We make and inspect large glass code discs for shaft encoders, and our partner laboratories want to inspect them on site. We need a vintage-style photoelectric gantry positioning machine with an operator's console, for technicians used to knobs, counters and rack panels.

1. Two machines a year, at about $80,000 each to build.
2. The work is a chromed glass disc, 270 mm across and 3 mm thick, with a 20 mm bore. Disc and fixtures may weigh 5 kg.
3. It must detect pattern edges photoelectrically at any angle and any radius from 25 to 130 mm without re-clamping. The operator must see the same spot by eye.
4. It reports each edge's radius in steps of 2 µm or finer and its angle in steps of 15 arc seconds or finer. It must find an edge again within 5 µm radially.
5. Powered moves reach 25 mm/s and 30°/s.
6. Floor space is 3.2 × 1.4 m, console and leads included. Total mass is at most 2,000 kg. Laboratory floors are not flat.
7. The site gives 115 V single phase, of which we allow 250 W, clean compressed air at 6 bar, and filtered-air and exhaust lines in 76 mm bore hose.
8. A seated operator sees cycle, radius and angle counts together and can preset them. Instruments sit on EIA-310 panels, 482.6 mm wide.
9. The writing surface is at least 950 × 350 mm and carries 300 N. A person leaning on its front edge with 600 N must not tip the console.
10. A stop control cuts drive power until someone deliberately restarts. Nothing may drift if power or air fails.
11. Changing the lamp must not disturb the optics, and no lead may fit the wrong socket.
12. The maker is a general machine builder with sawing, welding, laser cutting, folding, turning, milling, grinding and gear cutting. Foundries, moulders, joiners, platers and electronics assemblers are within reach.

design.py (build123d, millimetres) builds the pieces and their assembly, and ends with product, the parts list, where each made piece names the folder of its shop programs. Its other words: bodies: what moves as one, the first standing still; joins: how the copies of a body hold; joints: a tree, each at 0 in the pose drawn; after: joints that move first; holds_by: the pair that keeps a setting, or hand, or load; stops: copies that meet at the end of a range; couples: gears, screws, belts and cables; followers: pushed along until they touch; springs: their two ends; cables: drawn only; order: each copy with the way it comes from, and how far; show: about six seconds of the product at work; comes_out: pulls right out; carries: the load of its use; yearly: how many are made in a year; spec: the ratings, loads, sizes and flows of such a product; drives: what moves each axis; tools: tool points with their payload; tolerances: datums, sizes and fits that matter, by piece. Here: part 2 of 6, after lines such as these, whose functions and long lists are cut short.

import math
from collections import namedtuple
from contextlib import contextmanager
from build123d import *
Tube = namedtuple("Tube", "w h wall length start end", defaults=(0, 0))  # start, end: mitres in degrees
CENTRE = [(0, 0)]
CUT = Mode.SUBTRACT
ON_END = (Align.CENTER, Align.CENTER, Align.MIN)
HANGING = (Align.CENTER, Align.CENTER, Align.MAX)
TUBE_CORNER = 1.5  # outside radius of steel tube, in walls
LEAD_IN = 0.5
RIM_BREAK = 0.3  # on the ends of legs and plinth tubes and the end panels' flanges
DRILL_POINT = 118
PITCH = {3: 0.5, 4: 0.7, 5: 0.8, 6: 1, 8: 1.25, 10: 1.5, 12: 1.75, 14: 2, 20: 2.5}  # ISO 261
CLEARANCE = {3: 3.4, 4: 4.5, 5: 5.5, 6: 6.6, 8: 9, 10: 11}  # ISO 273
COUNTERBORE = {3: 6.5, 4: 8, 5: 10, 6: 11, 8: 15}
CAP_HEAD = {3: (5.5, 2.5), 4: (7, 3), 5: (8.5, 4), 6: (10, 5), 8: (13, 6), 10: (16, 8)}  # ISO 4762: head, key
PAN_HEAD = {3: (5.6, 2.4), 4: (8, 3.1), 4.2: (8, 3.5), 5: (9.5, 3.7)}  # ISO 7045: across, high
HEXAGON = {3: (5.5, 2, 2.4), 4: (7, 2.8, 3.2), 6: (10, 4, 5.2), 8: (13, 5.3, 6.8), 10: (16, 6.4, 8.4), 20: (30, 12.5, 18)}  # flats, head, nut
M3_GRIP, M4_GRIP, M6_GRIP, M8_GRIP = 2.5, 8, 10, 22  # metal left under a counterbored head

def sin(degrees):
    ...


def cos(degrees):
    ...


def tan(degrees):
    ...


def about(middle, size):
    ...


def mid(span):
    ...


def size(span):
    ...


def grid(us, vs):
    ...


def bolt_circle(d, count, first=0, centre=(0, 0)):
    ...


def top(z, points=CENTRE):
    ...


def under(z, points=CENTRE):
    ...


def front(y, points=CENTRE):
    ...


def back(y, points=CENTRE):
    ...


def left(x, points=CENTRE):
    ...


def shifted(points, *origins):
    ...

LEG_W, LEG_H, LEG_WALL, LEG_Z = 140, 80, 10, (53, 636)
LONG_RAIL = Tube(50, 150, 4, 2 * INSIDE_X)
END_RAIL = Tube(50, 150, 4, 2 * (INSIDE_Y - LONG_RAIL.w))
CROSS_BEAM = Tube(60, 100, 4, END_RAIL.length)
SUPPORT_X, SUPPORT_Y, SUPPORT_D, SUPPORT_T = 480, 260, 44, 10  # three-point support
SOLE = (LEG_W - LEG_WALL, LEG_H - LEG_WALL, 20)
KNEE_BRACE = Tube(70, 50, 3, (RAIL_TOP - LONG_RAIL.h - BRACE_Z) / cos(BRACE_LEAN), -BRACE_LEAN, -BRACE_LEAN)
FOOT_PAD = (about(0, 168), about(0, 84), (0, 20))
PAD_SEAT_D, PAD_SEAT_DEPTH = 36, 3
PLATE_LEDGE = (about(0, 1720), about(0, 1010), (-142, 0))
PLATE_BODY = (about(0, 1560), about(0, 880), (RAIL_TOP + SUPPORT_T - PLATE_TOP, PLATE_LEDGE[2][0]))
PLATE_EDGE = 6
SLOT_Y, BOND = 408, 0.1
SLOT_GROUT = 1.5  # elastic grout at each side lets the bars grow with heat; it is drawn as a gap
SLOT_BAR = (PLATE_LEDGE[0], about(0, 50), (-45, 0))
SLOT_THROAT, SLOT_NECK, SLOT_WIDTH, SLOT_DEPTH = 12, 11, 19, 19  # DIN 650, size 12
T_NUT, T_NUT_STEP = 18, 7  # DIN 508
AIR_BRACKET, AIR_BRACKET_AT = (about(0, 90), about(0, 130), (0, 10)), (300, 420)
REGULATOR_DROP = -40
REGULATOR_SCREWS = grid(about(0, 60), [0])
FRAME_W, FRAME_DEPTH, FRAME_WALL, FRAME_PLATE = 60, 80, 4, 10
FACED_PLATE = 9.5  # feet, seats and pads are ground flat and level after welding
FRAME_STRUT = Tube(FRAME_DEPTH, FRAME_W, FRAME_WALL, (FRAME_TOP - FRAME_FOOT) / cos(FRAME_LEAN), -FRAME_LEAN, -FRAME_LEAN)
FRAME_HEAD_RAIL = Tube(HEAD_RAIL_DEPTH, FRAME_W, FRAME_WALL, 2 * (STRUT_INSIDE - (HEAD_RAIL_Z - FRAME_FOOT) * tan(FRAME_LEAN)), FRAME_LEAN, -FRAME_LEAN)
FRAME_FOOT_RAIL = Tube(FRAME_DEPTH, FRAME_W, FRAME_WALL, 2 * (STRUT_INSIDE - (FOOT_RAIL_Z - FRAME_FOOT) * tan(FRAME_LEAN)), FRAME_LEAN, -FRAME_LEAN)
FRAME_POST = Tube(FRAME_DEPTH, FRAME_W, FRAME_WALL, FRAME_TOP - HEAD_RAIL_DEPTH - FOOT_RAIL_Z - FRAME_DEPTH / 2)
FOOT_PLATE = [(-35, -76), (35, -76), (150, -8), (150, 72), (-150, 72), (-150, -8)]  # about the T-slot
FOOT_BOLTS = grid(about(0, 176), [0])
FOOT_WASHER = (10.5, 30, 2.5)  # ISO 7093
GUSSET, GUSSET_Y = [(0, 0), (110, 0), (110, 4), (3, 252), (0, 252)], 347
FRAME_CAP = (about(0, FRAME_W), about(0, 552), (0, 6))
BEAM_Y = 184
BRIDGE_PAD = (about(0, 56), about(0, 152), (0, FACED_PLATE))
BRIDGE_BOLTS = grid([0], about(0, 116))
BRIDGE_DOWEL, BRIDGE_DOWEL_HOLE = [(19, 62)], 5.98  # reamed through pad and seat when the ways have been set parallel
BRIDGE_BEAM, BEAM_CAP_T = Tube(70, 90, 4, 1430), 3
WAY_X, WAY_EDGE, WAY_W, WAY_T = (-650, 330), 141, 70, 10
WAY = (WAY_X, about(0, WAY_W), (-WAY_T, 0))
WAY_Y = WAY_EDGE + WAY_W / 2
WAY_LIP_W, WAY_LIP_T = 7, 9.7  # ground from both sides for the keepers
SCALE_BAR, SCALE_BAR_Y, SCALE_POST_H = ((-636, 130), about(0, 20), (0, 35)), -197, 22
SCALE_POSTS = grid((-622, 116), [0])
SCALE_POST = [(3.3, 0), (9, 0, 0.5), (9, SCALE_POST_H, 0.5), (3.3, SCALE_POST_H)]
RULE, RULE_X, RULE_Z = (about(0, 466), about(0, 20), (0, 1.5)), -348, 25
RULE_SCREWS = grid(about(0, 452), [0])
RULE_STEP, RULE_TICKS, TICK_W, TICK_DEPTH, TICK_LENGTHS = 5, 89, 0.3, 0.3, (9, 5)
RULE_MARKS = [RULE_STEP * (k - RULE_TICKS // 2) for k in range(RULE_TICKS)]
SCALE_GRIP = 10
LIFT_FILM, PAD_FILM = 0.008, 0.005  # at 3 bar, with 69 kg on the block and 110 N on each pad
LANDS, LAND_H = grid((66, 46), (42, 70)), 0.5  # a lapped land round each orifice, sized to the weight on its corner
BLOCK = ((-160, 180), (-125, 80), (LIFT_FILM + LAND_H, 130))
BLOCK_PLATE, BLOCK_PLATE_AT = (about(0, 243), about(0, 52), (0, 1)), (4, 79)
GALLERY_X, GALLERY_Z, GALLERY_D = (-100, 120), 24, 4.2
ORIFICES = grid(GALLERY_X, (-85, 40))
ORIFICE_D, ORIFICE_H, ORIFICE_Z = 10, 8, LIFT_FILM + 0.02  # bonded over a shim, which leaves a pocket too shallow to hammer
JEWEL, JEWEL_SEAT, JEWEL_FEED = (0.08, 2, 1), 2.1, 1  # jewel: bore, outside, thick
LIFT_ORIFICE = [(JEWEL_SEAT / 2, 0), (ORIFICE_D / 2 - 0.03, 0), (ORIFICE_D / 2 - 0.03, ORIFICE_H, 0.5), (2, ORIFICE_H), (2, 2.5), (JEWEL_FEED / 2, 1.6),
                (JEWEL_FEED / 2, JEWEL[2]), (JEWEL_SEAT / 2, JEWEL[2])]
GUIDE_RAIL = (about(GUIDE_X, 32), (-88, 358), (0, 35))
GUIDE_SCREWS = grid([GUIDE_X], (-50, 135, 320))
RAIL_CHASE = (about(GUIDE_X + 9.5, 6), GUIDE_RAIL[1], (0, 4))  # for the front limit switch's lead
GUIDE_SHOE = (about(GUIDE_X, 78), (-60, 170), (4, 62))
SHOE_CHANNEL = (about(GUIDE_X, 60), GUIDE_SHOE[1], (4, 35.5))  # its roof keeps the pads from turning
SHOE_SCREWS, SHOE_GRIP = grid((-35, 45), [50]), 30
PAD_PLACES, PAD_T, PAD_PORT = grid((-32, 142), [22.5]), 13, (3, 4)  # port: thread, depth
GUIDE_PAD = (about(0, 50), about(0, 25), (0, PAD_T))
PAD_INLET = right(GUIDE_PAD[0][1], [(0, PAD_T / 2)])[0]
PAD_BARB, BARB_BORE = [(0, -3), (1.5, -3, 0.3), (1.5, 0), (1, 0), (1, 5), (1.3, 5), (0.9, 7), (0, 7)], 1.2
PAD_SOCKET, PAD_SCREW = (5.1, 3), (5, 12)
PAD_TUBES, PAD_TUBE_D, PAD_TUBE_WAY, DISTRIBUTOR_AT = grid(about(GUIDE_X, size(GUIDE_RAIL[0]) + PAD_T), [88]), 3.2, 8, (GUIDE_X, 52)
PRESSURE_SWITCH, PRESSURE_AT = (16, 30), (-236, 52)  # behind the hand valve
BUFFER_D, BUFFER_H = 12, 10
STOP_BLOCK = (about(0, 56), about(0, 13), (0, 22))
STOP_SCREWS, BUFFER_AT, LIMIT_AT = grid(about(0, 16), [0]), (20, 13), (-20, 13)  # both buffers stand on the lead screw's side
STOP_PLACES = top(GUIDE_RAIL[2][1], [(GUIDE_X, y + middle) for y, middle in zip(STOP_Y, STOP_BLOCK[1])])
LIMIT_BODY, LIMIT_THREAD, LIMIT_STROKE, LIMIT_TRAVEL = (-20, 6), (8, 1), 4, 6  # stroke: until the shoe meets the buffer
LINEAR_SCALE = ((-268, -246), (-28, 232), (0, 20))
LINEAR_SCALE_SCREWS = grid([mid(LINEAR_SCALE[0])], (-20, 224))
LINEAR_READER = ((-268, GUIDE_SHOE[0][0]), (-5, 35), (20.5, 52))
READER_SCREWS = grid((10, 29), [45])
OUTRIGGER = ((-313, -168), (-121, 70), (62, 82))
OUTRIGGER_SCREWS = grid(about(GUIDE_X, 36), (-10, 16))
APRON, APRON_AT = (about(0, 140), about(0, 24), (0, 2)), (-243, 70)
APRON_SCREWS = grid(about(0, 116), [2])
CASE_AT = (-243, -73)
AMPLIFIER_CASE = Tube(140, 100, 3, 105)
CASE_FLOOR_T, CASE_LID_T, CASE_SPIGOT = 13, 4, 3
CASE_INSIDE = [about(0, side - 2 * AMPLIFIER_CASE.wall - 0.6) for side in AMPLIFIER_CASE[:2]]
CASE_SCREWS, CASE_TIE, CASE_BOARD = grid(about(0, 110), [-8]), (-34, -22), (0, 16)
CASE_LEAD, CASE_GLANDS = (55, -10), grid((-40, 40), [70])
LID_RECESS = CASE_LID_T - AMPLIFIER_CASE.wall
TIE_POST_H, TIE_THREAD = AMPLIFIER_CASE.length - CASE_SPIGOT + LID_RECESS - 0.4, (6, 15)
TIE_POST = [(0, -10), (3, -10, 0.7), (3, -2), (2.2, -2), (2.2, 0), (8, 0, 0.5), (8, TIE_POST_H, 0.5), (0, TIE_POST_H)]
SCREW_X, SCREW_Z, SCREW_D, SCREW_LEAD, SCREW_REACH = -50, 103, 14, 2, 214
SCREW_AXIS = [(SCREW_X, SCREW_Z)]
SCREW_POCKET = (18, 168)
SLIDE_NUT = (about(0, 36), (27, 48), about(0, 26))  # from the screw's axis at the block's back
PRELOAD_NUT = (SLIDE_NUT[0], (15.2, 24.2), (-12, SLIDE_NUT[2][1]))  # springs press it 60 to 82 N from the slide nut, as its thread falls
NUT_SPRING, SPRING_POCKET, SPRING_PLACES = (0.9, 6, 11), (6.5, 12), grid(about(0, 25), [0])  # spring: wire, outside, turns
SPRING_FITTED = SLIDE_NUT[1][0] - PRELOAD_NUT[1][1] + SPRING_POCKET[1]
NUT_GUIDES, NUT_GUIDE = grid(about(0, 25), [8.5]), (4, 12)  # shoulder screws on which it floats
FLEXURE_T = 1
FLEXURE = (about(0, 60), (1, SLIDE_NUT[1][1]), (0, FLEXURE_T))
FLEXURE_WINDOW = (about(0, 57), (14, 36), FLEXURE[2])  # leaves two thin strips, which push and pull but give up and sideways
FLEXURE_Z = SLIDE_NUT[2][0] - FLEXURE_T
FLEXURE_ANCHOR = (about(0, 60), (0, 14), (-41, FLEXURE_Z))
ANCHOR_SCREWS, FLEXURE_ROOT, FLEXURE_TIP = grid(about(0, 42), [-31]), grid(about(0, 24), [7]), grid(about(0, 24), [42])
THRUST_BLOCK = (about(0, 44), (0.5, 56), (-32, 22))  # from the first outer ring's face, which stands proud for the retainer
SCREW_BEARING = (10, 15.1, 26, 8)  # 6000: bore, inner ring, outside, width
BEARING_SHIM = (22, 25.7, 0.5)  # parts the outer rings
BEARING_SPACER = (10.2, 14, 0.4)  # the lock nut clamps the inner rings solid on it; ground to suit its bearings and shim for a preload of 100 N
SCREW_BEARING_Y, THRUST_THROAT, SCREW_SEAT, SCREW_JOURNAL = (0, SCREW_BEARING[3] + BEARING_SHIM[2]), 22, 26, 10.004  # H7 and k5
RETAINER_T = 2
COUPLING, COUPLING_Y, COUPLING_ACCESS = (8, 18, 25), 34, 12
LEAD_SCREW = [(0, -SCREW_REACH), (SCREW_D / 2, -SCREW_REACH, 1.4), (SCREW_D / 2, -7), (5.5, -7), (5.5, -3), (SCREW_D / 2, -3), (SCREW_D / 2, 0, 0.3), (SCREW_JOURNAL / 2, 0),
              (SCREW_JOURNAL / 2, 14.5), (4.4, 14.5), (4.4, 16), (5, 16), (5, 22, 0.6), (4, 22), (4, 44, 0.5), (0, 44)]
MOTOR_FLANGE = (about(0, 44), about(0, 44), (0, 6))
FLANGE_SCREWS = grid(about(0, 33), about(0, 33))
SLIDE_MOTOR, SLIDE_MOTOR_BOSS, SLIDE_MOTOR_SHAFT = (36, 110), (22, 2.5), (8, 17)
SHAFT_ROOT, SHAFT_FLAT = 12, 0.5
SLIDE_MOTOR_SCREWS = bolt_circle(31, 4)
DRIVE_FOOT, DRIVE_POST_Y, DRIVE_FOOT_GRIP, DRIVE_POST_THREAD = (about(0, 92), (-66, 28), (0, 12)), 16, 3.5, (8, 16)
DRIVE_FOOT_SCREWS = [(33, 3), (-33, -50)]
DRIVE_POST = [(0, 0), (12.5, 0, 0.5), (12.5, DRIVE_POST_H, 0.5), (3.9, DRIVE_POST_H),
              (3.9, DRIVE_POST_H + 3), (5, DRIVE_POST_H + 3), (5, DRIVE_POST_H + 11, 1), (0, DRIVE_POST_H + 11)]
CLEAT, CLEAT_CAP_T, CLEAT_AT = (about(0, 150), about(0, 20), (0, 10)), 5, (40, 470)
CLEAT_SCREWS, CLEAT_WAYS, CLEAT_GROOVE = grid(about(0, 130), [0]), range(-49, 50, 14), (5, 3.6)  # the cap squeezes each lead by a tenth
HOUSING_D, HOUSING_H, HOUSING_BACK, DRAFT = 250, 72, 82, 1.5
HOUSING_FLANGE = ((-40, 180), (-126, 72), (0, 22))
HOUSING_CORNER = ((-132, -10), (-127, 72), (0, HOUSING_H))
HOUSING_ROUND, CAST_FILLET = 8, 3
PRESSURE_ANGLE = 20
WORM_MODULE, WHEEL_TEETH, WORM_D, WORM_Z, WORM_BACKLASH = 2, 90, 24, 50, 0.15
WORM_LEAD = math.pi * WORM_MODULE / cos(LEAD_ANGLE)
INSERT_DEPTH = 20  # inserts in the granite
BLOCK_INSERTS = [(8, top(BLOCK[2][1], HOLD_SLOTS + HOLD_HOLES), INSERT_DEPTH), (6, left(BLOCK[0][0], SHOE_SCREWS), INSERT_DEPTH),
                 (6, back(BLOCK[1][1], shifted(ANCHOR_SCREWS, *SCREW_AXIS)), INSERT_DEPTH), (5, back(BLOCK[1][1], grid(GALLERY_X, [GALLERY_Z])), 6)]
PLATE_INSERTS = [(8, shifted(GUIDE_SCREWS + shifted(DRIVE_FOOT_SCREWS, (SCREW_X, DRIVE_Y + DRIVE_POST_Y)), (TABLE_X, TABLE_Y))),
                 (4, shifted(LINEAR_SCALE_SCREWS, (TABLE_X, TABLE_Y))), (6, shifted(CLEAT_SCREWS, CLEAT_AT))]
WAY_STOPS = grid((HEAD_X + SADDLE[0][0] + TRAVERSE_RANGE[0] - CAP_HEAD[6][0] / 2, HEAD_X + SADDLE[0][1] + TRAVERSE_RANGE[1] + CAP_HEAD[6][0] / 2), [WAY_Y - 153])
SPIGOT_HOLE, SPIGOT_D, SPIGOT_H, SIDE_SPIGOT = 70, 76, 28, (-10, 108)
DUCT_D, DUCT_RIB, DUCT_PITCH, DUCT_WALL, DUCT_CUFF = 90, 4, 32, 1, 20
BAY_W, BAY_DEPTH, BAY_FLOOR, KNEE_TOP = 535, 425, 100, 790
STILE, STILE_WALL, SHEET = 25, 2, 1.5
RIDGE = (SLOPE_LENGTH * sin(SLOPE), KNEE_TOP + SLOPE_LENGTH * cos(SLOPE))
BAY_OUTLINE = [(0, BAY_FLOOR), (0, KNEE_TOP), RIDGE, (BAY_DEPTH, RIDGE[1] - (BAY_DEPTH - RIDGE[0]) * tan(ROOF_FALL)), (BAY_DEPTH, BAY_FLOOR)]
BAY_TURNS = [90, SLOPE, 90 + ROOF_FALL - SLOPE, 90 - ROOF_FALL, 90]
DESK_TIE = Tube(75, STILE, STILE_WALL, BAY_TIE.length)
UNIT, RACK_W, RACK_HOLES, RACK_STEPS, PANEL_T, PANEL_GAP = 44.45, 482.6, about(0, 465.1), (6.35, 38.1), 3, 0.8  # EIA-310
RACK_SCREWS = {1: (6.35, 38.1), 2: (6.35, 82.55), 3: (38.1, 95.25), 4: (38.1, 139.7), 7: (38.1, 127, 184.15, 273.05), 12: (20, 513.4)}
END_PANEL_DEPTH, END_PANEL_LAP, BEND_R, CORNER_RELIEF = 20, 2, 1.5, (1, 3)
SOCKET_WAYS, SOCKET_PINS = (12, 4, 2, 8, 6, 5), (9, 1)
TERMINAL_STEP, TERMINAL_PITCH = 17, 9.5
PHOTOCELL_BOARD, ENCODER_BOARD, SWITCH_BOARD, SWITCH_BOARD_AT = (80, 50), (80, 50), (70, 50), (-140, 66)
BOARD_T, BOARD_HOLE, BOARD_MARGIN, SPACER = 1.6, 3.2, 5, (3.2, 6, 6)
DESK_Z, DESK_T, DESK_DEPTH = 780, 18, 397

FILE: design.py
DESK_FRONT = Tube(STILE, 30, STILE_WALL, 2 * BAY_W - 4 - STILE, 45, -45)
DESK_BACK = Tube(STILE, 50, 4, 2 * BAY_W - 4)  # its thick wall takes the arms' roots
DESK_ARM = Tube(STILE, DESK_FRONT.h, STILE_WALL, DESK_DEPTH - 2 - 1.5 * STILE, 0, 45)
DESK_UNDER = DESK_Z - DESK_T
DESK_TIE_Z = DESK_Z + 2 - DESK_TIE.w / 2
DESK_BOLT_Z, DESK_BOLTS = 750, about(0, 380)
DESK_BOLT_X = [bay + x for bay in about(0, BAY_W) for x in DESK_BOLTS]
DESK_SCREW_X, DESK_PILOT = (-400, 0, 400), 3
DESK_RAIL_Y = (-STILE - DESK_ARM.length, -STILE / 2)
HANDLE_D, HANDLE_RISE, HANDLE_BEND, HANDLE_THREAD = 8, 32, 12, 10
COUNTER_HANDLE, COUNTER_HANDLES = 108, grid(about(0, 440), [1.5 * UNIT])
PANEL_HANDLE, UPPER_HANDLES, LOWER_HANDLES = 102, grid(about(0, 414), [84]), grid(about(0, 414), [150])
BEZEL, BEZEL_RIM = (about(0, 424), about(1.5 * UNIT, 130), (0, 8)), 6
BEZEL_SCREWS = grid((-120, 120), about(1.5 * UNIT, 124))
DECADE_X = [1 + 37.5 * k for k in range(6)]
DECADE_WINDOW, DECADE_Y = (8, 86), 73
PRESET_WINDOW, PRESET_OFFSET, PRESET_Y = (4, 16), -14, (49, 101)
COUNTER_KNOBS = grid((-104, -50), [87])
COUNTER_TOGGLES = [(-186, 86), (-149, 86), (-167, 39), (-109, 49), (-56, 18), (51, 18)]
COUNTER_JACKS, COUNTER_BUTTONS, COUNTER_PIN_JACKS = grid((-190, -152, -114), [16]), grid((-186, -149), [54]), grid((-68, -46), [40])
FILTER = ((-22, 198), (27, 119), (0, 1))
CAGE_W, CAGE_DEPTH, CAGE_FLANGE, CAGE_Y = 416, 132, 451, about(1.5 * UNIT, 120)
DECADE_CARD, CARD_TAB, CARD_Z = (108, 98), (10, 32), -1.5
CARD_X = [x - 3 for x in DECADE_X]
CARD_ROW, CARD_Y = (CARD_X[0], CARD_X[-1]), 70
CARD_GUIDE, GUIDE_GROOVE = (about(0, 212), (0, 10), (SHEET - CAGE_DEPTH, -32)), (1.9, 3.2)
GUIDE_Y = about(CARD_Y, DECADE_CARD[1] - 6)
GUIDE_SCREW_X = about(0, 150)
CAGE_SCREWS = shifted(grid(GUIDE_SCREW_X, (*about(CARD_Y, size(GUIDE_Y) + size(CARD_GUIDE[1])), CARD_Y)), (mid(CARD_ROW), 0))
EDGE_BLOCK = (about(mid(CARD_ROW), 212), about(CARD_Y, 40), (SHEET - CAGE_DEPTH, CARD_Z - DECADE_CARD[0] - 2))
CAGE_LEAD, GROMMET = (-60, 66), (12, 8, 16, 2)
NAME_PLATE, NAME_PLATE_AT = (about(0, 252), about(0, 42), (0, 3)), (-98, 25)
NAME_PLATE_FIELD = (about(0, 246), about(0, 36), (2, 3))
METER, METER_BARREL, METERS, METER_STUDS = (85, 88, 16), (68, 30), grid((51, 142), [95]), [(-32, -32), (32, 32)]
METER_DIAL = (about(0, 79), (-15, 42), (14, 16.5))
METER_PIVOT, METER_ARC, INSTRUMENT_STUD, ZERO_SCREW = -24, 54, 10, (7, 1.2)
TIMER, TIMER_BARREL, TIMERS, TIMER_STUDS = (63, 66, 8), (50, 40), grid([-146], (238, 155)), [(-24, -24), (24, 24)]
TIMER_WINDOW = (about(0, 46), about(1, 9), (6, 8))
MAIN_KNOB, UPPER_TOGGLES, UPPER_BUTTON = (-50, 58), [(-146, 85), (-170, 38)], (-121, 38)
LOWER_KNOBS = [(147, 235), (-46, 86), (46, 86)]
PILOT_LAMPS = [(-25, 262), (97, 262), (-171, 86), (-123, 86), (116, 124), (164, 124), (140, 86)]
KEYS, STOP_KEY, POWER_KEY = [(-46, 222), (-4, 222), (70, 259), (70, 222)], (140, 40), (-147, 40)
KEY_FACE, BARREL_THREAD = (30, 22, 3), (16, 1)
STRIPS, STRIP_PITCH = grid(about(0, 394), [40]), 44
STRIP_SCREWS = shifted(grid([0], about(0, STRIP_PITCH)), *STRIPS)
TERMINAL_STRIP = (about(0, 16), about(0, 56), (0, 12))
CONTROL_SHAFT, CONTROL_ROOT, KNOB_GAP, KNOB_SCREW_Z, DIMMER_RANGE = 17, -10, 1, 9, about(0, 300)
CONTROL_SPINDLE = [(0, CONTROL_ROOT), (3, CONTROL_ROOT), (3, CONTROL_SHAFT, 0.4), (0, CONTROL_SHAFT)]
KNOBS = {"counter": (27, 17), "selector": (30, 18), "main": (44, 22)}
TOGGLE_HOLE, BUSH_HOLE, TOGGLE_THREAD, JACK_THREAD, SMALL_THREAD, PILOT_THREAD = 6.2, 10.2, (6, 0.75), (10, 0.75), (8, 0.75), (12, 1)
BARREL_PLAY = 0.2
PANEL_NUTS = {TOGGLE_THREAD: (8, 2), SMALL_THREAD: (10, 2), LIMIT_THREAD: (13, 4), JACK_THREAD: (12, 2), PILOT_THREAD: (14, 2), BARREL_THREAD: (19, 2.5)}  # flats, height


# ================================================================ Features
def block(xs, ys, zs, mode=Mode.ADD):
    with Locations((xs[0], ys[0], zs[0])):
        Box(size(xs), size(ys), size(zs), align=Align.MIN, mode=mode)


def rounded(us, vs, ws, radius, plane=Plane.XY, mode=Mode.ADD, taper=0):
    """A rectangle with round corners on the plane, extruded over the span ws."""
    with BuildSketch(plane.offset(ws[0])) as outline:
        with Locations((mid(us), mid(vs))):
            RectangleRounded(size(us), size(vs), radius)
    extrude(outline.sketch, size(ws), taper=taper, mode=mode)


def prism(corners, thickness, plane=Plane.XY, mode=Mode.ADD):
    with BuildSketch(plane) as outline:
        Polygon(*corners, align=None)
    extrude(outline.sketch, thickness, dir=plane.z_dir, mode=mode)


def boss(places, d, height):
    with Locations(*places):
        Cylinder(d / 2, height, align=ON_END)


def ring(bore, outside, height, z=0):
    boss(top(z), outside, height)
    bored(top(z + height), bore, height)


def ball_row(bearing, play=0, mode=Mode.ADD):
    # The balls are drawn as one ring, and their groove with it
    _, shoulder, _, width = bearing
    with Locations((0, 0, width / 2)):
        Torus(shoulder / 2 + width / 8, width / 4 + play, mode=mode)


def coil_spring(wire, outside, turns, length):
    with BuildLine() as coil:
        Helix((length - wire) / turns, length - wire, (outside - wire) / 2, center=(0, 0, wire / 2))
    with BuildSketch(Plane(coil.edge().position_at(0), z_dir=coil.edge().tangent_at(0))) as section:
        Circle(wire / 2)
    sweep(section.sketch, coil.line, is_frenet=True)


def hexagon(flats, zs, mode=Mode.ADD):
    with BuildSketch(Plane.XY.offset(zs[0])) as outline:
        RegularPolygon(flats / 2, 6, major_radius=False)
    extrude(outline.sketch, size(zs), mode=mode)


def bored(places, d, depth, lead_in=0):
    with Locations(*places):
        Cylinder(d / 2, depth, align=HANGING, mode=CUT)
        if lead_in:
            Cone(d / 2, d / 2 + lead_in, lead_in, align=HANGING, mode=CUT)


def hexagon_nut(d, flats, height):
    hexagon(flats, (0, height))
    bored(top(height), d, height)


def drilled(places, d, depth):
    """Blind holes that end in the drill's point."""
    bored(places, d, depth)
    with Locations(*[place * Pos(0, 0, -depth) for place in places]):
        Cone(0, d / 2, d / 2 / tan(DRILL_POINT / 2), align=HANGING, mode=CUT)


def tapped(places, d, depth, pitch=None):
    """Blind threads, drilled three pitches deeper."""
    pitch = pitch or PITCH[d]
    drilled(places, round(d - pitch, 2), depth + 3 * pitch)
    bored(places, d, depth)


def counterbored(places, d, thickness, grip):
    bored(places, CLEARANCE[d], thickness)
    bored(places, COUNTERBORE[d], thickness - grip)


def windows(points, width, height, thickness, radius=0):
    with BuildSketch() as openings:
        with Locations(*points):
            RectangleRounded(width, height, radius) if radius else Rectangle(width, height)
    extrude(openings.sketch, thickness, mode=CUT)


def half_section(profile):
    """The corners of a turned piece's half section, with its chamfers cut."""
    corners = []
    for k, (r, z, *edge) in enumerate(profile):
        for other in (profile[k - 1], profile[(k + 1) % len(profile)]) if edge else ():
            share = edge[0] / math.dist((r, z), other[:2])
            corners.append((r + (other[0] - r) * share, z + (other[1] - z) * share))
        if not edge:
            corners.append((r, z))
    return corners


def turned(profile):
    with BuildSketch(Plane.XZ) as section:
        Polygon(*half_section(profile), align=None)
    revolve(section.sketch, Axis.Z)


def sawn(tube):
    """A length of steel tube along x, with its mitres."""
    with BuildSketch(Plane.YZ.offset(-tube.w)) as section:
        RectangleRounded(tube.w, tube.h, TUBE_CORNER * tube.wall)
        RectangleRounded(tube.w - 2 * tube.wall, tube.h - 2 * tube.wall, (TUBE_CORNER - 1) * tube.wall, mode=CUT)
    extrude(section.sketch, tube.length + 2 * tube.w)
    start, end = tube.w * tan(tube.start), tube.w * tan(tube.end)
    prism([(-start, -tube.w), (tube.length - end, -tube.w), (tube.length + end, tube.w), (start, tube.w)], 2 * tube.h, Plane.XY.offset(-tube.h), Mode.INTERSECT)


def way_lip(side):
    """What is ground from under a way's inner edge."""
    return WAY_X, about(side * (WAY_W - WAY_LIP_W) / 2, WAY_LIP_W), (-WAY_T, -WAY_LIP_T)


def nipple():
    """DIN 71412 A, M10 x 1."""
    turned([(0, -5.5), (5, -5.5, 0.6), (5, 0), (2.4, 3), (2.4, 6), (3.25, 8), (2, 10.5), (0, 10.5)])
    hexagon(11, (0, 3))


def desk_screw_holes(rail):
    """The screw's head passes the lower wall and bears inside the upper one."""
    points = [(rail.length / 2 + x, 0) for x in DESK_SCREW_X]
    bored(top(rail.h / 2, points), CLEARANCE[4], rail.wall)
    bored(under(-rail.h / 2, points), COUNTERBORE[5], rail.wall)


def cut_teeth(module, teeth, face, backlash, helix=0):
    """Involute gaps round z, with a tooth on +x."""
    pitch_r = module * teeth / cos(helix) / 2
    pressure = math.atan(tan(PRESSURE_ANGLE) / cos(helix))
    base_r, root_r, out_r = pitch_r * math.cos(pressure), pitch_r - 1.25 * module, pitch_r + 1.25 * module
    start_r = max(base_r, root_r)

    def flank(r, side):
        roll = math.acos(min(1, base_r / r))
        half = math.pi / teeth / 2 + backlash / pitch_r / 2 + math.tan(roll) - roll - math.tan(pressure) + pressure
        return r * math.cos(half), side * r * math.sin(half)

    with BuildSketch() as gap:
        with BuildLine():
            for side in (-1, 1):
                ThreePointArc(flank(start_r, side), flank(pitch_r, side), flank(out_r, side))
                if start_r > root_r:
                    Line(flank(root_r, side), flank(start_r, side))
            Line(flank(root_r, -1), flank(root_r, 1))
            Line(flank(out_r, -1), flank(out_r, 1))
        make_face()
    reach = size(face) / 2 + 0.5
    twist = math.degrees(reach * tan(helix) / pitch_r)
    cutter = loft([Pos(0, 0, mid(face) + way * reach) * Rot(0, 0, way * twist) * gap.sketch.face() for way in (-1, 1)], ruled=True, mode=Mode.PRIVATE)
    with PolarLocations(0, teeth, 180 / teeth):
        add(cutter, mode=CUT)


def board_holes(board):
    return grid(about(0, board[0] - 2 * BOARD_MARGIN), about(0, board[1] - 2 * BOARD_MARGIN))


def circuit_board(board):
    Box(*board, BOARD_T, align=ON_END)
    bored(top(BOARD_T, board_holes(board)), BOARD_HOLE, BOARD_T)


def rack_panel(units):
    block(about(0, RACK_W), (PANEL_GAP / 2, units * UNIT - PANEL_GAP / 2), (0, PANEL_T))
    bored(top(PANEL_T, grid(RACK_HOLES, RACK_SCREWS[units])), CLEARANCE[6], PANEL_T)


def handle_feet(places, span):
    return shifted(grid([0], about(0, span)), *places)


def bow_handle(span):
    with BuildLine(Plane.YZ) as path:
        FilletPolyline((-span / 2, 0), (-span / 2, HANDLE_RISE), (span / 2, HANDLE_RISE), (span / 2, 0), radius=HANDLE_BEND)
    with BuildSketch() as section:
        with Locations((0, -span / 2)):
            Circle(HANDLE_D / 2)
    sweep(section.sketch, path.line)
    tapped(under(0, handle_feet(CENTRE, span)), 4, HANDLE_THREAD)


def end_panel_face(hand):
    """Corners of the flat face of an end panel, anticlockwise; hand is 1 for the left panel and -1 for the right."""
    inset, heading, corners = SHEET + BEND_R - END_PANEL_LAP, 180, []
    for (y, z), turn in zip(BAY_OUTLINE, BAY_TURNS):
        inward, reach = heading - turn / 2 - 90, inset / cos(turn / 2)
        corners.append((hand * (y + reach * cos(inward)), z + reach * sin(inward)))
        heading -= turn
    return corners[::-hand]


def corner_relief(corner):
    return CORNER_RELIEF[int(corner[1] > RIDGE[1] - STILE)]  # wider at the ridge


def end_panel(hand):
    corners = end_panel_face(hand)
    prism(corners, SHEET)
    for a, b in zip(corners, corners[1:] + corners[:1]):
        along = (Vector(a) - Vector(b)).normalized()
        with BuildSketch(Plane(Vector(b) + along * corner_relief(b), x_dir=(-along.Y, along.X, 0), z_dir=along)) as flange:
            with Locations((0, SHEET + BEND_R)):
                Circle(SHEET + BEND_R)
                Circle(BEND_R, mode=CUT)
                Rectangle(SHEET + BEND_R, SHEET + BEND_R, align=(Align.MIN, Align.MAX), mode=Mode.INTERSECT)
            with Locations((BEND_R, SHEET + BEND_R)):
                Rectangle(SHEET, END_PANEL_DEPTH - SHEET - BEND_R, align=Align.MIN)
            chamfer(flange.vertices().group_by(Axis.Y)[-1], RIM_BREAK)
        extrude(flange.sketch, math.dist(a, b) - corner_relief(a) - corner_relief(b))


def lens(across, edge, rise):
    with BuildSketch(Plane.XZ) as section:
        with BuildLine():
            Polyline((0, edge + rise), (0, 0), (across / 2, 0), (across / 2, edge))
            TangentArc((0, edge + rise), (across / 2, edge), tangent=(1, 0))
        make_face()
    revolve(section.sketch, Axis.Z)


def duct(route, way):
    """Wire-ribbed hose along the route, with a plain cuff at its start."""
    points = [Vector(point) for point in route]
    path = Edge.make_spline(points, tangents=[Vector(way), (points[-1] - points[-2]).normalized()])
    count, across = 2 * round(path.length / DUCT_PITCH), Vector(0, 1, 0)
    stations = [(Plane(points[0] - Vector(way) * DUCT_CUFF, x_dir=across, z_dir=way), SPIGOT_D / 2 + DUCT_WALL)]
    for k in range(count + 1):
        along = path.tangent_at(k / count)
        across = (across - along * across.dot(along)).normalized()
        stations.append((Plane(path.position_at(k / count), x_dir=across, z_dir=along), DUCT_D / 2 - DUCT_RIB * (1 - k % 2) if k else stations[0][1]))
    skins = [[Wire.make_circle(r - wall, plane) for plane, r in stations] for wall in (0, DUCT_WALL)]
    walls = [face for skin in skins for face in Shell.make_loft(skin, ruled=True).faces()]
    add(Solid(Shell(walls + [Face(skins[0][k], [skins[1][k]]) for k in (0, -1)])).fix())


def blend(casting, *points):
    """A cast fillet on the edge nearest to each point."""
    fillet([casting.edges().sort_by_distance(at)[0] for at in points], CAST_FILLET)


def housing_body(casting, stock=0):
    """The table housing's outside, drafted upward from its foot, with machining stock below."""
    grow = stock * tan(DRAFT)
    with Locations((0, 0, -stock)):
        Cone(HOUSING_D / 2 + grow, HOUSING_D / 2 - HOUSING_H * tan(DRAFT), HOUSING_H + stock, align=ON_END)
    for xs, ys, zs in (HOUSING_FLANGE, HOUSING_CORNER):
        rounded((xs[0] - grow, xs[1] + grow), (ys[0] - grow, ys[1] + grow), (-stock, zs[1]), HOUSING_ROUND + grow, taper=DRAFT)
    flange_back, flange_top = HOUSING_FLANGE[1][1], HOUSING_FLANGE[2][1]
    crossing = math.sqrt(HOUSING_D ** 2 / 4 - flange_back ** 2)
    blend(casting, (HOUSING_D / 2, 0, flange_top), (crossing, flange_back, flange_top / 2))
    blend(casting, (-crossing, flange_back, HOUSING_H / 2))


def worm_gap(r):
    return WORM_LEAD / 2 + 2 * (r - WORM_D / 2) * tan(PRESSURE_ANGLE)


def knob_thread(d):
    return front(-d / 2, [(0, KNOB_SCREW_Z)])


def fluted_knob(d, height):
    socket = CONTROL_SHAFT - PANEL_T - KNOB_GAP
    turned([(8, 0), (d / 2, 0), (d / 2, 3), (0.42 * d, 5), (0.39 * d, height, 1.5), (0, height), (0, socket), (3, socket), (3, 3.5), (8, 3.5)])
    bored(top(height, bolt_circle(0.92 * d, 12)), 0.17 * d, height - 5.5)
    bored(knob_thread(d), 3, d / 2)


def bushed_control(d, depth):
    turned([(0, -depth), (d / 2, -depth, 1), (d / 2, 0), (5, 0), (5, 7), (3.05, 7), (3.05, CONTROL_ROOT), (0, CONTROL_ROOT)])


def panel_key():
    Box(*KEY_FACE, align=ON_END)
    Box(KEY_FACE[0] - 5, KEY_FACE[1] - 5, 2 * KEY_FACE[2], align=ON_END)
    boss(under(0), BARREL_THREAD[0], 28)


def supply_case(case, screws, d, depth):
    length, width, height = case
    Box(*case, align=ON_END)
    block((length / 2 - TERMINAL_STEP, length / 2), about(0, width), (height / 2, height), CUT)
    bored(under(0, screws), d, depth)


def socket_pins(ways):
    return bolt_circle(SOCKET_PINS[0], ways, 180 / ways)


# ================================================================ Standard fasteners
def make_cap_screw(d, length):
    head, key = CAP_HEAD[d]
    with BuildPart() as screw:
        turned([(0, -length), (d / 2, -length, 0.1 * min(d, 6)), (d / 2, 0), (head / 2, 0), (head / 2, d, 0.1 * d), (0, d)])
        hexagon(key, (0.45 * d, d), CUT)
    return screw.part


def make_pan_screw(d, length, point=0.4):
    head, height = PAN_HEAD[d]
    with BuildPart() as screw:
        turned([(0, -length), (d / 2, -length, point), (d / 2, 0), (head / 2, 0), (head / 2, height, 0.45 * height), (0, height)])
        with Locations((0, 0, height)), PolarLocations(0, 2, 0, 180):
            Box(0.45 * head, 0.2 * d, 0.6 * height, align=HANGING, mode=CUT)
    return screw.part


def make_tapping_screw(d, length):
    return make_pan_screw(d, length, 0.4 * d)


def make_button_screw(d, length):
    with BuildPart() as screw:
        turned([(0, -length), (d / 2, -length, 0.6), (d / 2, 0), (0.875 * d, 0), (0.875 * d, 0.1 * d), (0.7 * d, 0.35 * d), (0.38 * d, 0.55 * d), (0, 0.55 * d)])
        hexagon(0.6 * d, (0.22 * d, d), CUT)
    return screw.part


def make_hexagon_bolt(d, length):
    with BuildPart() as bolt:
        turned([(0, -length), (d / 2, -length, 0.6), (d / 2, 0), (0, 0)])
        hexagon(HEXAGON[d][0], (0, HEXAGON[d][1]))
    return bolt.part


def make_set_screw(d, length):
    with BuildPart() as screw:
        turned([(0, -length), (d / 2, -length, 0.12 * d), (d / 2, 0), (0, 0)])
        hexagon(d / 2, (-d / 2, 0), CUT)
    return screw.part


def make_nut(d):
    flats, _, height = HEXAGON[d]
    with BuildPart() as nut:
        hexagon_nut(d, flats, height)
    return nut.part


def make_dowel_pin(d, length):
    with BuildPart() as pin:
        turned([(0, 0), (d / 2, 0, 0.1 * d), (d / 2, length, 0.1 * d), (0, length)])
    return pin.part


# ================================================================ Stand
def make_leg():
    with BuildPart() as leg:
        block((0, LEG_W), (0, LEG_WALL), about(0, size(LEG_Z)))
        block((0, LEG_WALL), (0, LEG_H), about(0, size(LEG_Z)))
        chamfer(leg.edges().filter_by(Plane.XY), RIM_BREAK)
    return leg.part


def make_long_rail():
    with BuildPart() as rail:
        sawn(LONG_RAIL)
    return rail.part


def make_end_rail():
    with BuildPart() as rail:
        sawn(END_RAIL)
    return rail.part


def make_cross_beam():
    with BuildPart() as beam:
        sawn(CROSS_BEAM)
    return beam.part


def make_knee_brace():
    with BuildPart() as brace:
        sawn(KNEE_BRACE)
    return brace.part


def make_sole_plate():
    with BuildPart() as plate:
        Box(*SOLE, align=ON_END)
        bored(top(SOLE[2]), 20, SOLE[2])
    return plate.part


def make_support_pad():
    with BuildPart() as pad:
        Cylinder(SUPPORT_D / 2, SUPPORT_T, align=ON_END)
    return pad.part


def make_foot_pad():
    with BuildPart() as pad:
        block(*FOOT_PAD)
        bored(top(FOOT_PAD[2][1]), PAD_SEAT_D, PAD_SEAT_DEPTH)
    return pad.part


# ================================================================ Granite plate
def make_surface_plate():
    with BuildPart() as plate:
        block(*PLATE_LEDGE)
        fillet(plate.edges(), PLATE_EDGE)
        block(*PLATE_BODY)
        for y in (-SLOT_Y, SLOT_Y):
            block(PLATE_LEDGE[0], about(y, size(SLOT_BAR[1]) + 2 * SLOT_GROUT), SLOT_BAR[2], CUT)
        for d, points in PLATE_INSERTS:
            bored(top(0, points), d, INSERT_DEPTH)
    return plate.part


def make_t_slot_bar():
    with BuildPart() as bar:
        block(*SLOT_BAR)
        block(SLOT_BAR[0], about(0, SLOT_THROAT), (-SLOT_NECK, 0), CUT)
        block(SLOT_BAR[0], about(0, SLOT_WIDTH), (-SLOT_DEPTH, -SLOT_NECK), CUT)
    return bar.part


def make_t_nut():
    with BuildPart() as nut:
        Box(T_NUT, T_NUT, T_NUT_STEP, align=HANGING)
        Box(T_NUT, SLOT_THROAT - 0.3, T_NUT_STEP, align=ON_END)
        bored(top(T_NUT_STEP), 10, 2 * T_NUT_STEP)
    return nut.part


# ================================================================ Side frames and bridge
def make_frame_strut():
    with BuildPart() as strut:
        sawn(FRAME_STRUT)
    return strut.part


def make_frame_head_rail():
    with BuildPart() as rail:
        sawn(FRAME_HEAD_RAIL)
    return rail.part


def make_frame_foot_rail():
    with BuildPart() as rail:
        sawn(FRAME_FOOT_RAIL)
    return rail.part


def make_frame_post():
    with BuildPart() as post:
        sawn(FRAME_POST)
    return post.part


def make_foot_plate():
    with BuildPart() as plate:
        prism(FOOT_PLATE, FACED_PLATE)
        bored(top(FACED_PLATE, FOOT_BOLTS), CLEARANCE[10] + 2, FACED_PLATE)
    return plate.part


def make_gusset():
    with BuildPart() as gusset:
        prism(GUSSET, FRAME_PLATE)
    return gusset.part


def make_frame_cap():
    with BuildPart() as cap:
        block(*FRAME_CAP)
        bored(top(FRAME_CAP[2][1], shifted(BRIDGE_BOLTS, (0, -BEAM_Y), (0, BEAM_Y))), CLEARANCE[10] + 2, FRAME_CAP[2][1])
    return cap.part


def make_bridge_seat():
    with BuildPart() as seat:
        block(*BRIDGE_PAD)
        bored(top(FACED_PLATE, BRIDGE_BOLTS), 10, FACED_PLATE)
        bored(top(FACED_PLATE, BRIDGE_DOWEL), BRIDGE_DOWEL_HOLE, FACED_PLATE)
    return seat.part

def make_bridge_pad():
    with BuildPart() as pad:
        block(*BRIDGE_PAD)
        bored(top(FACED_PLATE, BRIDGE_BOLTS), CLEARANCE[10] + 0.5, FACED_PLATE)
        bored(top(FACED_PLATE, BRIDGE_DOWEL), BRIDGE_DOWEL_HOLE, FACED_PLATE)
    return pad.part


def make_bridge_beam():
    with BuildPart() as beam:
        sawn(BRIDGE_BEAM)
    return beam.part


def make_beam_cap():
    with BuildPart() as cap:
        rounded(about(0, BRIDGE_BEAM.w), about(0, BRIDGE_BEAM.h), (0, BEAM_CAP_T), TUBE_CORNER * BRIDGE_BEAM.wall)
    return cap.part


def make_front_way():
    with BuildPart() as way:
        block(*WAY)
        block(*way_lip(1), CUT)
        bored(top(0, WAY_STOPS + shifted(SCALE_POSTS, (0, SCALE_BAR_Y + WAY_Y))), 6, WAY_T)
    return way.part


def make_rear_way():
    with BuildPart() as way:
        block(*WAY)
        block(*way_lip(-1), CUT)
    return way.part


def make_foot_washer():
    with BuildPart() as washer:
        ring(*FOOT_WASHER)
    return washer.part


def make_scale_post():
    with BuildPart() as post:
        turned(SCALE_POST)
    return post.part


def make_scale_bar():
    with BuildPart() as bar:
        block(*SCALE_BAR)
        counterbored(top(SCALE_BAR[2][1], SCALE_POSTS), 6, SCALE_BAR[2][1], SCALE_GRIP)
        tapped(front(SCALE_BAR[1][0], shifted(RULE_SCREWS, (RULE_X, RULE_Z))), 3, 8)
    return bar.part


def make_radius_scale():
    with BuildPart() as radius_scale:
        rounded(*RULE, 1)  # its corners are eased
        bored(top(RULE[2][1], RULE_SCREWS), CLEARANCE[3] + 0.4, RULE[2][1])
        with BuildSketch(Plane.XY.offset(RULE[2][1])):
            for first, length in enumerate(TICK_LENGTHS):
                with Locations(*grid(RULE_MARKS[first::2], [RULE[1][1] - 1])):
                    Rectangle(TICK_W, length, align=(Align.CENTER, Align.MAX))
        extrude(amount=-TICK_DEPTH, mode=CUT)
    return radius_scale.part


# ================================================================ Slide
def make_carriage_block():
    with BuildPart() as carriage_block:
        block(*BLOCK)
        chamfer(carriage_block.edges(), 1.5)
        for (x, y), (width, length) in zip(ORIFICES, LANDS):
            block(about(x, width), about(y, length), (LIFT_FILM, BLOCK[2][0]))
        for d, places, depth in BLOCK_INSERTS:
            bored(places, d, depth)
        bored(back(BLOCK[1][1], SCREW_AXIS), *SCREW_POCKET)
        bored(back(BLOCK[1][1], grid(GALLERY_X, [GALLERY_Z])), GALLERY_D, BLOCK[1][1] - ORIFICES[0][1] + GALLERY_D)
        bored(under(0, ORIFICES), 3, GALLERY_Z)
        bored(under(0, ORIFICES), ORIFICE_D, ORIFICE_Z + ORIFICE_H)
    return carriage_block.part


def make_block_plate():
    with BuildPart() as plate:
        block(*BLOCK_PLATE)
    return plate.part


def make_lift_orifice():
    with BuildPart() as orifice:
        turned(LIFT_ORIFICE)
    return orifice.part


def make_orifice_jewel():
    with BuildPart() as jewel:
        ring(*JEWEL)
    return jewel.part


def make_air_fitting():
    with BuildPart() as fitting:
        turned([(1.25, -4), (2.5, -4), (2.5, 0), (4.9, 0), (4.9, 16.7, 0.5), (2, 16.7), (2, 2), (1.25, 2)])
        hexagon(10, (0, 4))
        bored(top(4), 2.5, 4)
    return fitting.part


def make_air_distributor():
    with BuildPart() as distributor:
        turned([(0, -7), (2, -7, 0.4), (2, 0), (0, 0)])
        hexagon(18, (0, 24))
    return distributor.part


def make_pressure_switch():
    with BuildPart() as switch:
        d, height = PRESSURE_SWITCH
        turned([(0, -7), (2, -7, 0.4), (2, 0), (d / 2, 0), (d / 2, height, 1.5), (0, height)])
    return switch.part


def make_guide_rail():
    with BuildPart() as rail:
        block(*GUIDE_RAIL)
        block(*RAIL_CHASE, CUT)
        counterbored(top(GUIDE_RAIL[2][1], GUIDE_SCREWS), 8, GUIDE_RAIL[2][1], M8_GRIP)
        tapped([stop * at for stop in STOP_PLACES for at in top(0, STOP_SCREWS)], 4, 10)
    return rail.part


def make_guide_shoe():
    with BuildPart() as shoe:
        block(*GUIDE_SHOE)
        block(*SHOE_CHANNEL, CUT)
        counterbored(left(GUIDE_SHOE[0][0], SHOE_SCREWS), 6, size(GUIDE_SHOE[0]), SHOE_GRIP)
        bored(left(GUIDE_SHOE[0][0], PAD_PLACES), 5, size(GUIDE_SHOE[0]))
        tapped(left(GUIDE_SHOE[0][0], READER_SCREWS), 4, 10)
        tapped(top(GUIDE_SHOE[2][1], OUTRIGGER_SCREWS), 6, 13)
        bored(top(GUIDE_SHOE[2][1], PAD_TUBES), PAD_TUBE_WAY, size(GUIDE_SHOE[2]))
    return shoe.part


def make_guide_pad():
    with BuildPart() as pad:
        rounded(*GUIDE_PAD, 2)
        drilled(top(PAD_T), *PAD_SOCKET)
        bored([PAD_INLET], *PAD_PORT)
    return pad.part


def make_pad_barb():
    with BuildPart() as barb:
        turned(PAD_BARB)
        hexagon(HEXAGON[3][0], (0, 2))
        bored(top(PAD_BARB[-1][1]), BARB_BORE, PAD_BARB[-1][1] - PAD_BARB[0][1])
    return barb.part


def make_pad_screw():
    with BuildPart() as screw:
        d, length = PAD_SCREW
        boss(top(0), d, length - d / 2)
        Sphere(d / 2)
        hexagon(d / 2, (length - d, length), CUT)
    return screw.part


def make_stop_block():
    with BuildPart() as stop_block:
        block(*STOP_BLOCK)
        counterbored(top(STOP_BLOCK[2][1], STOP_SCREWS), 4, STOP_BLOCK[2][1], M4_GRIP)
        bored(front(STOP_BLOCK[1][0], [BUFFER_AT]), 4, size(STOP_BLOCK[1]))
        bored(front(STOP_BLOCK[1][0], [LIMIT_AT]), LIMIT_THREAD[0], size(STOP_BLOCK[1]))
    return stop_block.part


def make_buffer():
    with BuildPart() as buffer:
        turned([(0, -10), (2, -10), (2, 0), (BUFFER_D / 2, 0), (BUFFER_D / 2, BUFFER_H, 1), (0, BUFFER_H)])
    return buffer.part


def make_limit_switch():
    with BuildPart() as switch:
        boss(top(LIMIT_BODY[0]), LIMIT_THREAD[0], size(LIMIT_BODY))
        bored(top(LIMIT_BODY[1]), 3.1, LIMIT_BODY[1] + LIMIT_TRAVEL)
    return switch.part


def make_limit_plunger():
    with BuildPart() as plunger:
        turned([(0, 0), (1.5, 0), (1.5, BUFFER_H + LIMIT_STROKE, 0.5), (0, BUFFER_H + LIMIT_STROKE)])
    return plunger.part


def make_limit_nut():
    with BuildPart() as nut:
        hexagon_nut(LIMIT_THREAD[0], *PANEL_NUTS[LIMIT_THREAD])
    return nut.part


def make_linear_encoder_scale():
    with BuildPart() as linear_encoder_scale:
        block(*LINEAR_SCALE)
        counterbored(top(LINEAR_SCALE[2][1], LINEAR_SCALE_SCREWS), 4, LINEAR_SCALE[2][1], M4_GRIP)
    return linear_encoder_scale.part


def make_linear_encoder_reader():
    with BuildPart() as reader:
        block(*LINEAR_READER)
        counterbored(left(LINEAR_READER[0][0], READER_SCREWS), 4, size(LINEAR_READER[0]), M4_GRIP)
    return reader.part


def make_outrigger():
    with BuildPart() as outrigger:
        block(*OUTRIGGER)
        counterbored(top(OUTRIGGER[2][1], OUTRIGGER_SCREWS), 6, size(OUTRIGGER[2]), M6_GRIP)
        tapped(top(OUTRIGGER[2][1], shifted(CASE_SCREWS, CASE_AT) + [DISTRIBUTOR_AT, PRESSURE_AT]), 4, 10)
        tapped(front(OUTRIGGER[1][0], shifted(APRON_SCREWS, APRON_AT)), 5, 10)
    return outrigger.part


def make_apron():
    with BuildPart() as apron:
        block(*APRON)
        bored(top(APRON[2][1], APRON_SCREWS), CLEARANCE[5], APRON[2][1])
    return apron.part


def make_amplifier_floor():
    with BuildPart() as amplifier_floor:
        height = CASE_FLOOR_T + CASE_SPIGOT
        Box(AMPLIFIER_CASE.w, AMPLIFIER_CASE.h, CASE_FLOOR_T, align=ON_END)
        rounded(*CASE_INSIDE, (0, height), CASE_SPIGOT)
        counterbored(top(height, CASE_SCREWS), 4, height, M4_GRIP)
        bored(top(height, [CASE_TIE]), 6, height)
        tapped(top(height, shifted(board_holes(ENCODER_BOARD), CASE_BOARD)), 3, 6)
    return amplifier_floor.part


def make_amplifier_case():
    with BuildPart() as amplifier_case:
        Box(AMPLIFIER_CASE.w, AMPLIFIER_CASE.h, AMPLIFIER_CASE.length, align=ON_END)
        Box(AMPLIFIER_CASE.w - 2 * AMPLIFIER_CASE.wall, AMPLIFIER_CASE.h - 2 * AMPLIFIER_CASE.wall, AMPLIFIER_CASE.length, align=ON_END, mode=CUT)
        bored(back(AMPLIFIER_CASE.h / 2, CASE_GLANDS), GROMMET[0], AMPLIFIER_CASE.wall)
    return amplifier_case.part


def make_amplifier_lid():
    with BuildPart() as lid:
        Box(AMPLIFIER_CASE.w, AMPLIFIER_CASE.h, CASE_LID_T, align=ON_END)
        rounded(*CASE_INSIDE, (-CASE_SPIGOT, 0), CASE_SPIGOT)
        bored(top(CASE_LID_T, [CASE_TIE]), CLEARANCE[6], CASE_LID_T + CASE_SPIGOT)
        bored(top(CASE_LID_T, [CASE_LEAD]), GROMMET[0], CASE_LID_T)
        rounded(*[about(0, size(side) - 2 * CASE_SPIGOT) for side in CASE_INSIDE], (-CASE_SPIGOT, LID_RECESS), 9, mode=CUT)
    return lid.part


def make_tie_post():
    with BuildPart() as post:
        turned(TIE_POST)
        tapped(top(TIE_POST_H), *TIE_THREAD)
    return post.part


def make_lid_screw():
    with BuildPart() as screw:
        turned([(0, -16), (3, -16, 0.6), (3, 0), (6, 0), (6, 10), (12, 10, 0.5), (12, 15, 0.5), (0, 15)])
    return screw.part


def make_case_grommet():
    with BuildPart() as grommet:
        ring(GROMMET[1], GROMMET[0], AMPLIFIER_CASE.wall, -AMPLIFIER_CASE.wall)
        for z in (0, -AMPLIFIER_CASE.wall - GROMMET[3]):
            ring(*GROMMET[1:], z)
    return grommet.part


def make_flexure_anchor():
    with BuildPart() as anchor:
        block(*FLEXURE_ANCHOR)
        bored(back(FLEXURE_ANCHOR[1][1], ANCHOR_SCREWS), CLEARANCE[6], FLEXURE_ANCHOR[1][1])
        tapped(top(FLEXURE_Z, FLEXURE_ROOT), 4, 9)
    return anchor.part


def make_nut_flexure():
    with BuildPart() as flexure:
        rounded(*FLEXURE, 2)
        rounded(*FLEXURE_WINDOW, 1, mode=CUT)
        bored(top(FLEXURE_T, FLEXURE_ROOT + FLEXURE_TIP), CLEARANCE[4], FLEXURE_T)
    return flexure.part


def make_slide_nut():
    with BuildPart() as nut:
        block(*SLIDE_NUT)
        bored(back(SLIDE_NUT[1][1]), SCREW_D, size(SLIDE_NUT[1]))
        tapped(under(SLIDE_NUT[2][0], FLEXURE_TIP), 4, 9)
        bored(front(SLIDE_NUT[1][0], SPRING_PLACES), *SPRING_POCKET)
        tapped(front(SLIDE_NUT[1][0], NUT_GUIDES), 3, 8)
    return nut.part


def make_preload_nut():
    with BuildPart() as nut:
        block(*PRELOAD_NUT)
        bored(back(PRELOAD_NUT[1][1]), SCREW_D, size(PRELOAD_NUT[1]))
        bored(back(PRELOAD_NUT[1][1], NUT_GUIDES), NUT_GUIDE[0] + 0.2, size(PRELOAD_NUT[1]))
    return nut.part


def make_shoulder_screw():
    with BuildPart() as screw:
        d, length = NUT_GUIDE
        turned([(0, -6), (1.5, -6, 0.3), (1.5, 0), (d / 2, 0), (d / 2, length), (3.5, length), (3.5, length + 3, 0.3), (0, length + 3)])
        hexagon(2, (length + 1, length + 3), CUT)
    return screw.part


def make_nut_spring():
    with BuildPart() as spring:
        coil_spring(*NUT_SPRING, SPRING_FITTED)
    return spring.part


def make_lead_screw():
    with BuildPart() as screw:
        turned(LEAD_SCREW)
    return screw.part


def make_screw_bearing_inner():
    with BuildPart() as screw_bearing_inner:
        ring(SCREW_BEARING[0], SCREW_BEARING[1], SCREW_BEARING[3])
    return screw_bearing_inner.part


def make_screw_bearing_outer():
    with BuildPart() as screw_bearing_outer:
        ring(SCREW_BEARING[1] + 0.1, *SCREW_BEARING[2:])  # with balls and shields as one ring
    return screw_bearing_outer.part


def make_bearing_shim():
    with BuildPart() as shim:
        ring(*BEARING_SHIM)
    return shim.part


def make_bearing_spacer():
    with BuildPart() as spacer:
        ring(*BEARING_SPACER)
    return spacer.part


def make_screw_lock_nut():
    with BuildPart() as nut:
        ring(10, 14, 4)
        block(about(0, 14), about(0, 1.5), (3, 4), CUT)
    return nut.part


def make_thrust_block():
    with BuildPart() as thrust_block:
        block(*THRUST_BLOCK)
        face, length = THRUST_BLOCK[1]
        bored(back(length), THRUST_THROAT, length)
        bored(front(face), SCREW_SEAT, SCREW_BEARING_Y[1] + SCREW_BEARING[3] - face, LEAD_IN)
        tapped(front(face, FLANGE_SCREWS), 3, 7.5)
        bored(top(THRUST_BLOCK[2][1], [(0, COUPLING_Y + COUPLING_ACCESS / 2)]), COUPLING_ACCESS, THRUST_BLOCK[2][1])
        tapped(back(length, FLANGE_SCREWS), 4, 9)
        tapped(under(THRUST_BLOCK[2][0], [(0, DRIVE_POST_Y)]), 10, 14)
    return thrust_block.part


def make_bearing_retainer():
    with BuildPart() as retainer:
        rounded(*MOTOR_FLANGE[:2], (0, RETAINER_T), 2)
        bored(top(RETAINER_T), THRUST_THROAT, RETAINER_T)
        bored(top(RETAINER_T, FLANGE_SCREWS), CLEARANCE[3] + 0.2, RETAINER_T)
    return retainer.part


def make_drive_post():
    with BuildPart() as post:
        turned(DRIVE_POST)
        tapped(under(0), *DRIVE_POST_THREAD)
    return post.part


def make_drive_foot():
    with BuildPart() as foot:
        rounded(*DRIVE_FOOT, 4)
        counterbored(under(0), 8, DRIVE_FOOT[2][1], DRIVE_FOOT_GRIP)
        bored(top(DRIVE_FOOT[2][1], DRIVE_FOOT_SCREWS), CLEARANCE[8], DRIVE_FOOT[2][1])
    return foot.part


def make_motor_flange():
    with BuildPart() as flange:
        thickness = MOTOR_FLANGE[2][1]
        block(*MOTOR_FLANGE)
        bored(top(thickness), SLIDE_MOTOR_BOSS[0] + 0.1, thickness)
        bored(top(thickness, FLANGE_SCREWS), CLEARANCE[4], thickness)
        counterbored(under(0, SLIDE_MOTOR_SCREWS), 3, thickness, M3_GRIP)
    return flange.part


def make_coupling():
    with BuildPart() as coupling:
        ring(*COUPLING)
    return coupling.part


def make_slide_motor():
    with BuildPart() as motor:
        boss(under(0), *SLIDE_MOTOR)
        chamfer(motor.edges(), LEAD_IN)
        boss(top(0), *SLIDE_MOTOR_BOSS)
        bored(top(0, SLIDE_MOTOR_SCREWS), 3, 7)
        bored(top(SLIDE_MOTOR_BOSS[1]), SLIDE_MOTOR_SHAFT[0] + 0.1, SHAFT_ROOT + SLIDE_MOTOR_BOSS[1])
    return motor.part


def make_slide_motor_shaft():
    with BuildPart() as shaft:
        boss(top(-SHAFT_ROOT), SLIDE_MOTOR_SHAFT[0], SLIDE_MOTOR_SHAFT[1] + SHAFT_ROOT)
        chamfer(shaft.edges().sort_by(Axis.Z)[-1], LEAD_IN)
    return shaft.part


def make_cable_cleat():
    with BuildPart() as cleat:
        block(*CLEAT)
        bored(top(CLEAT[2][1], CLEAT_SCREWS), CLEARANCE[6], CLEAT[2][1])
        with Locations(*top(CLEAT[2][1], grid(CLEAT_WAYS, [0]))):
            Box(CLEAT_GROOVE[0], size(CLEAT[1]), CLEAT_GROOVE[1], align=HANGING, mode=CUT)
    return cleat.part


def make_cleat_cap():
    with BuildPart() as cap:
        rounded(*CLEAT[:2], (0, CLEAT_CAP_T), 2)
        bored(top(CLEAT_CAP_T, CLEAT_SCREWS), CLEARANCE[6], CLEAT_CAP_T)
    return cap.part


def make_air_bracket():
    with BuildPart() as bracket:
        block(*AIR_BRACKET)
        bored(top(AIR_BRACKET[2][1], shifted(REGULATOR_SCREWS, (0, REGULATOR_DROP))), 5, AIR_BRACKET[2][1])
    return bracket.part


def make_air_regulator():
    with BuildPart() as regulator:
        block(about(0, 76), about(0, 24), (0, 3))
        block(about(0, 42), about(0, 40), (0, 45))
        boss(front(-20, [(0, 24)]), 34, 70)
        boss(back(20, [(0, 24)]), 28, 36)
        boss(top(45), 38, 16)
        bored(top(3, REGULATOR_SCREWS), CLEARANCE[5], 3)
    return regulator.part
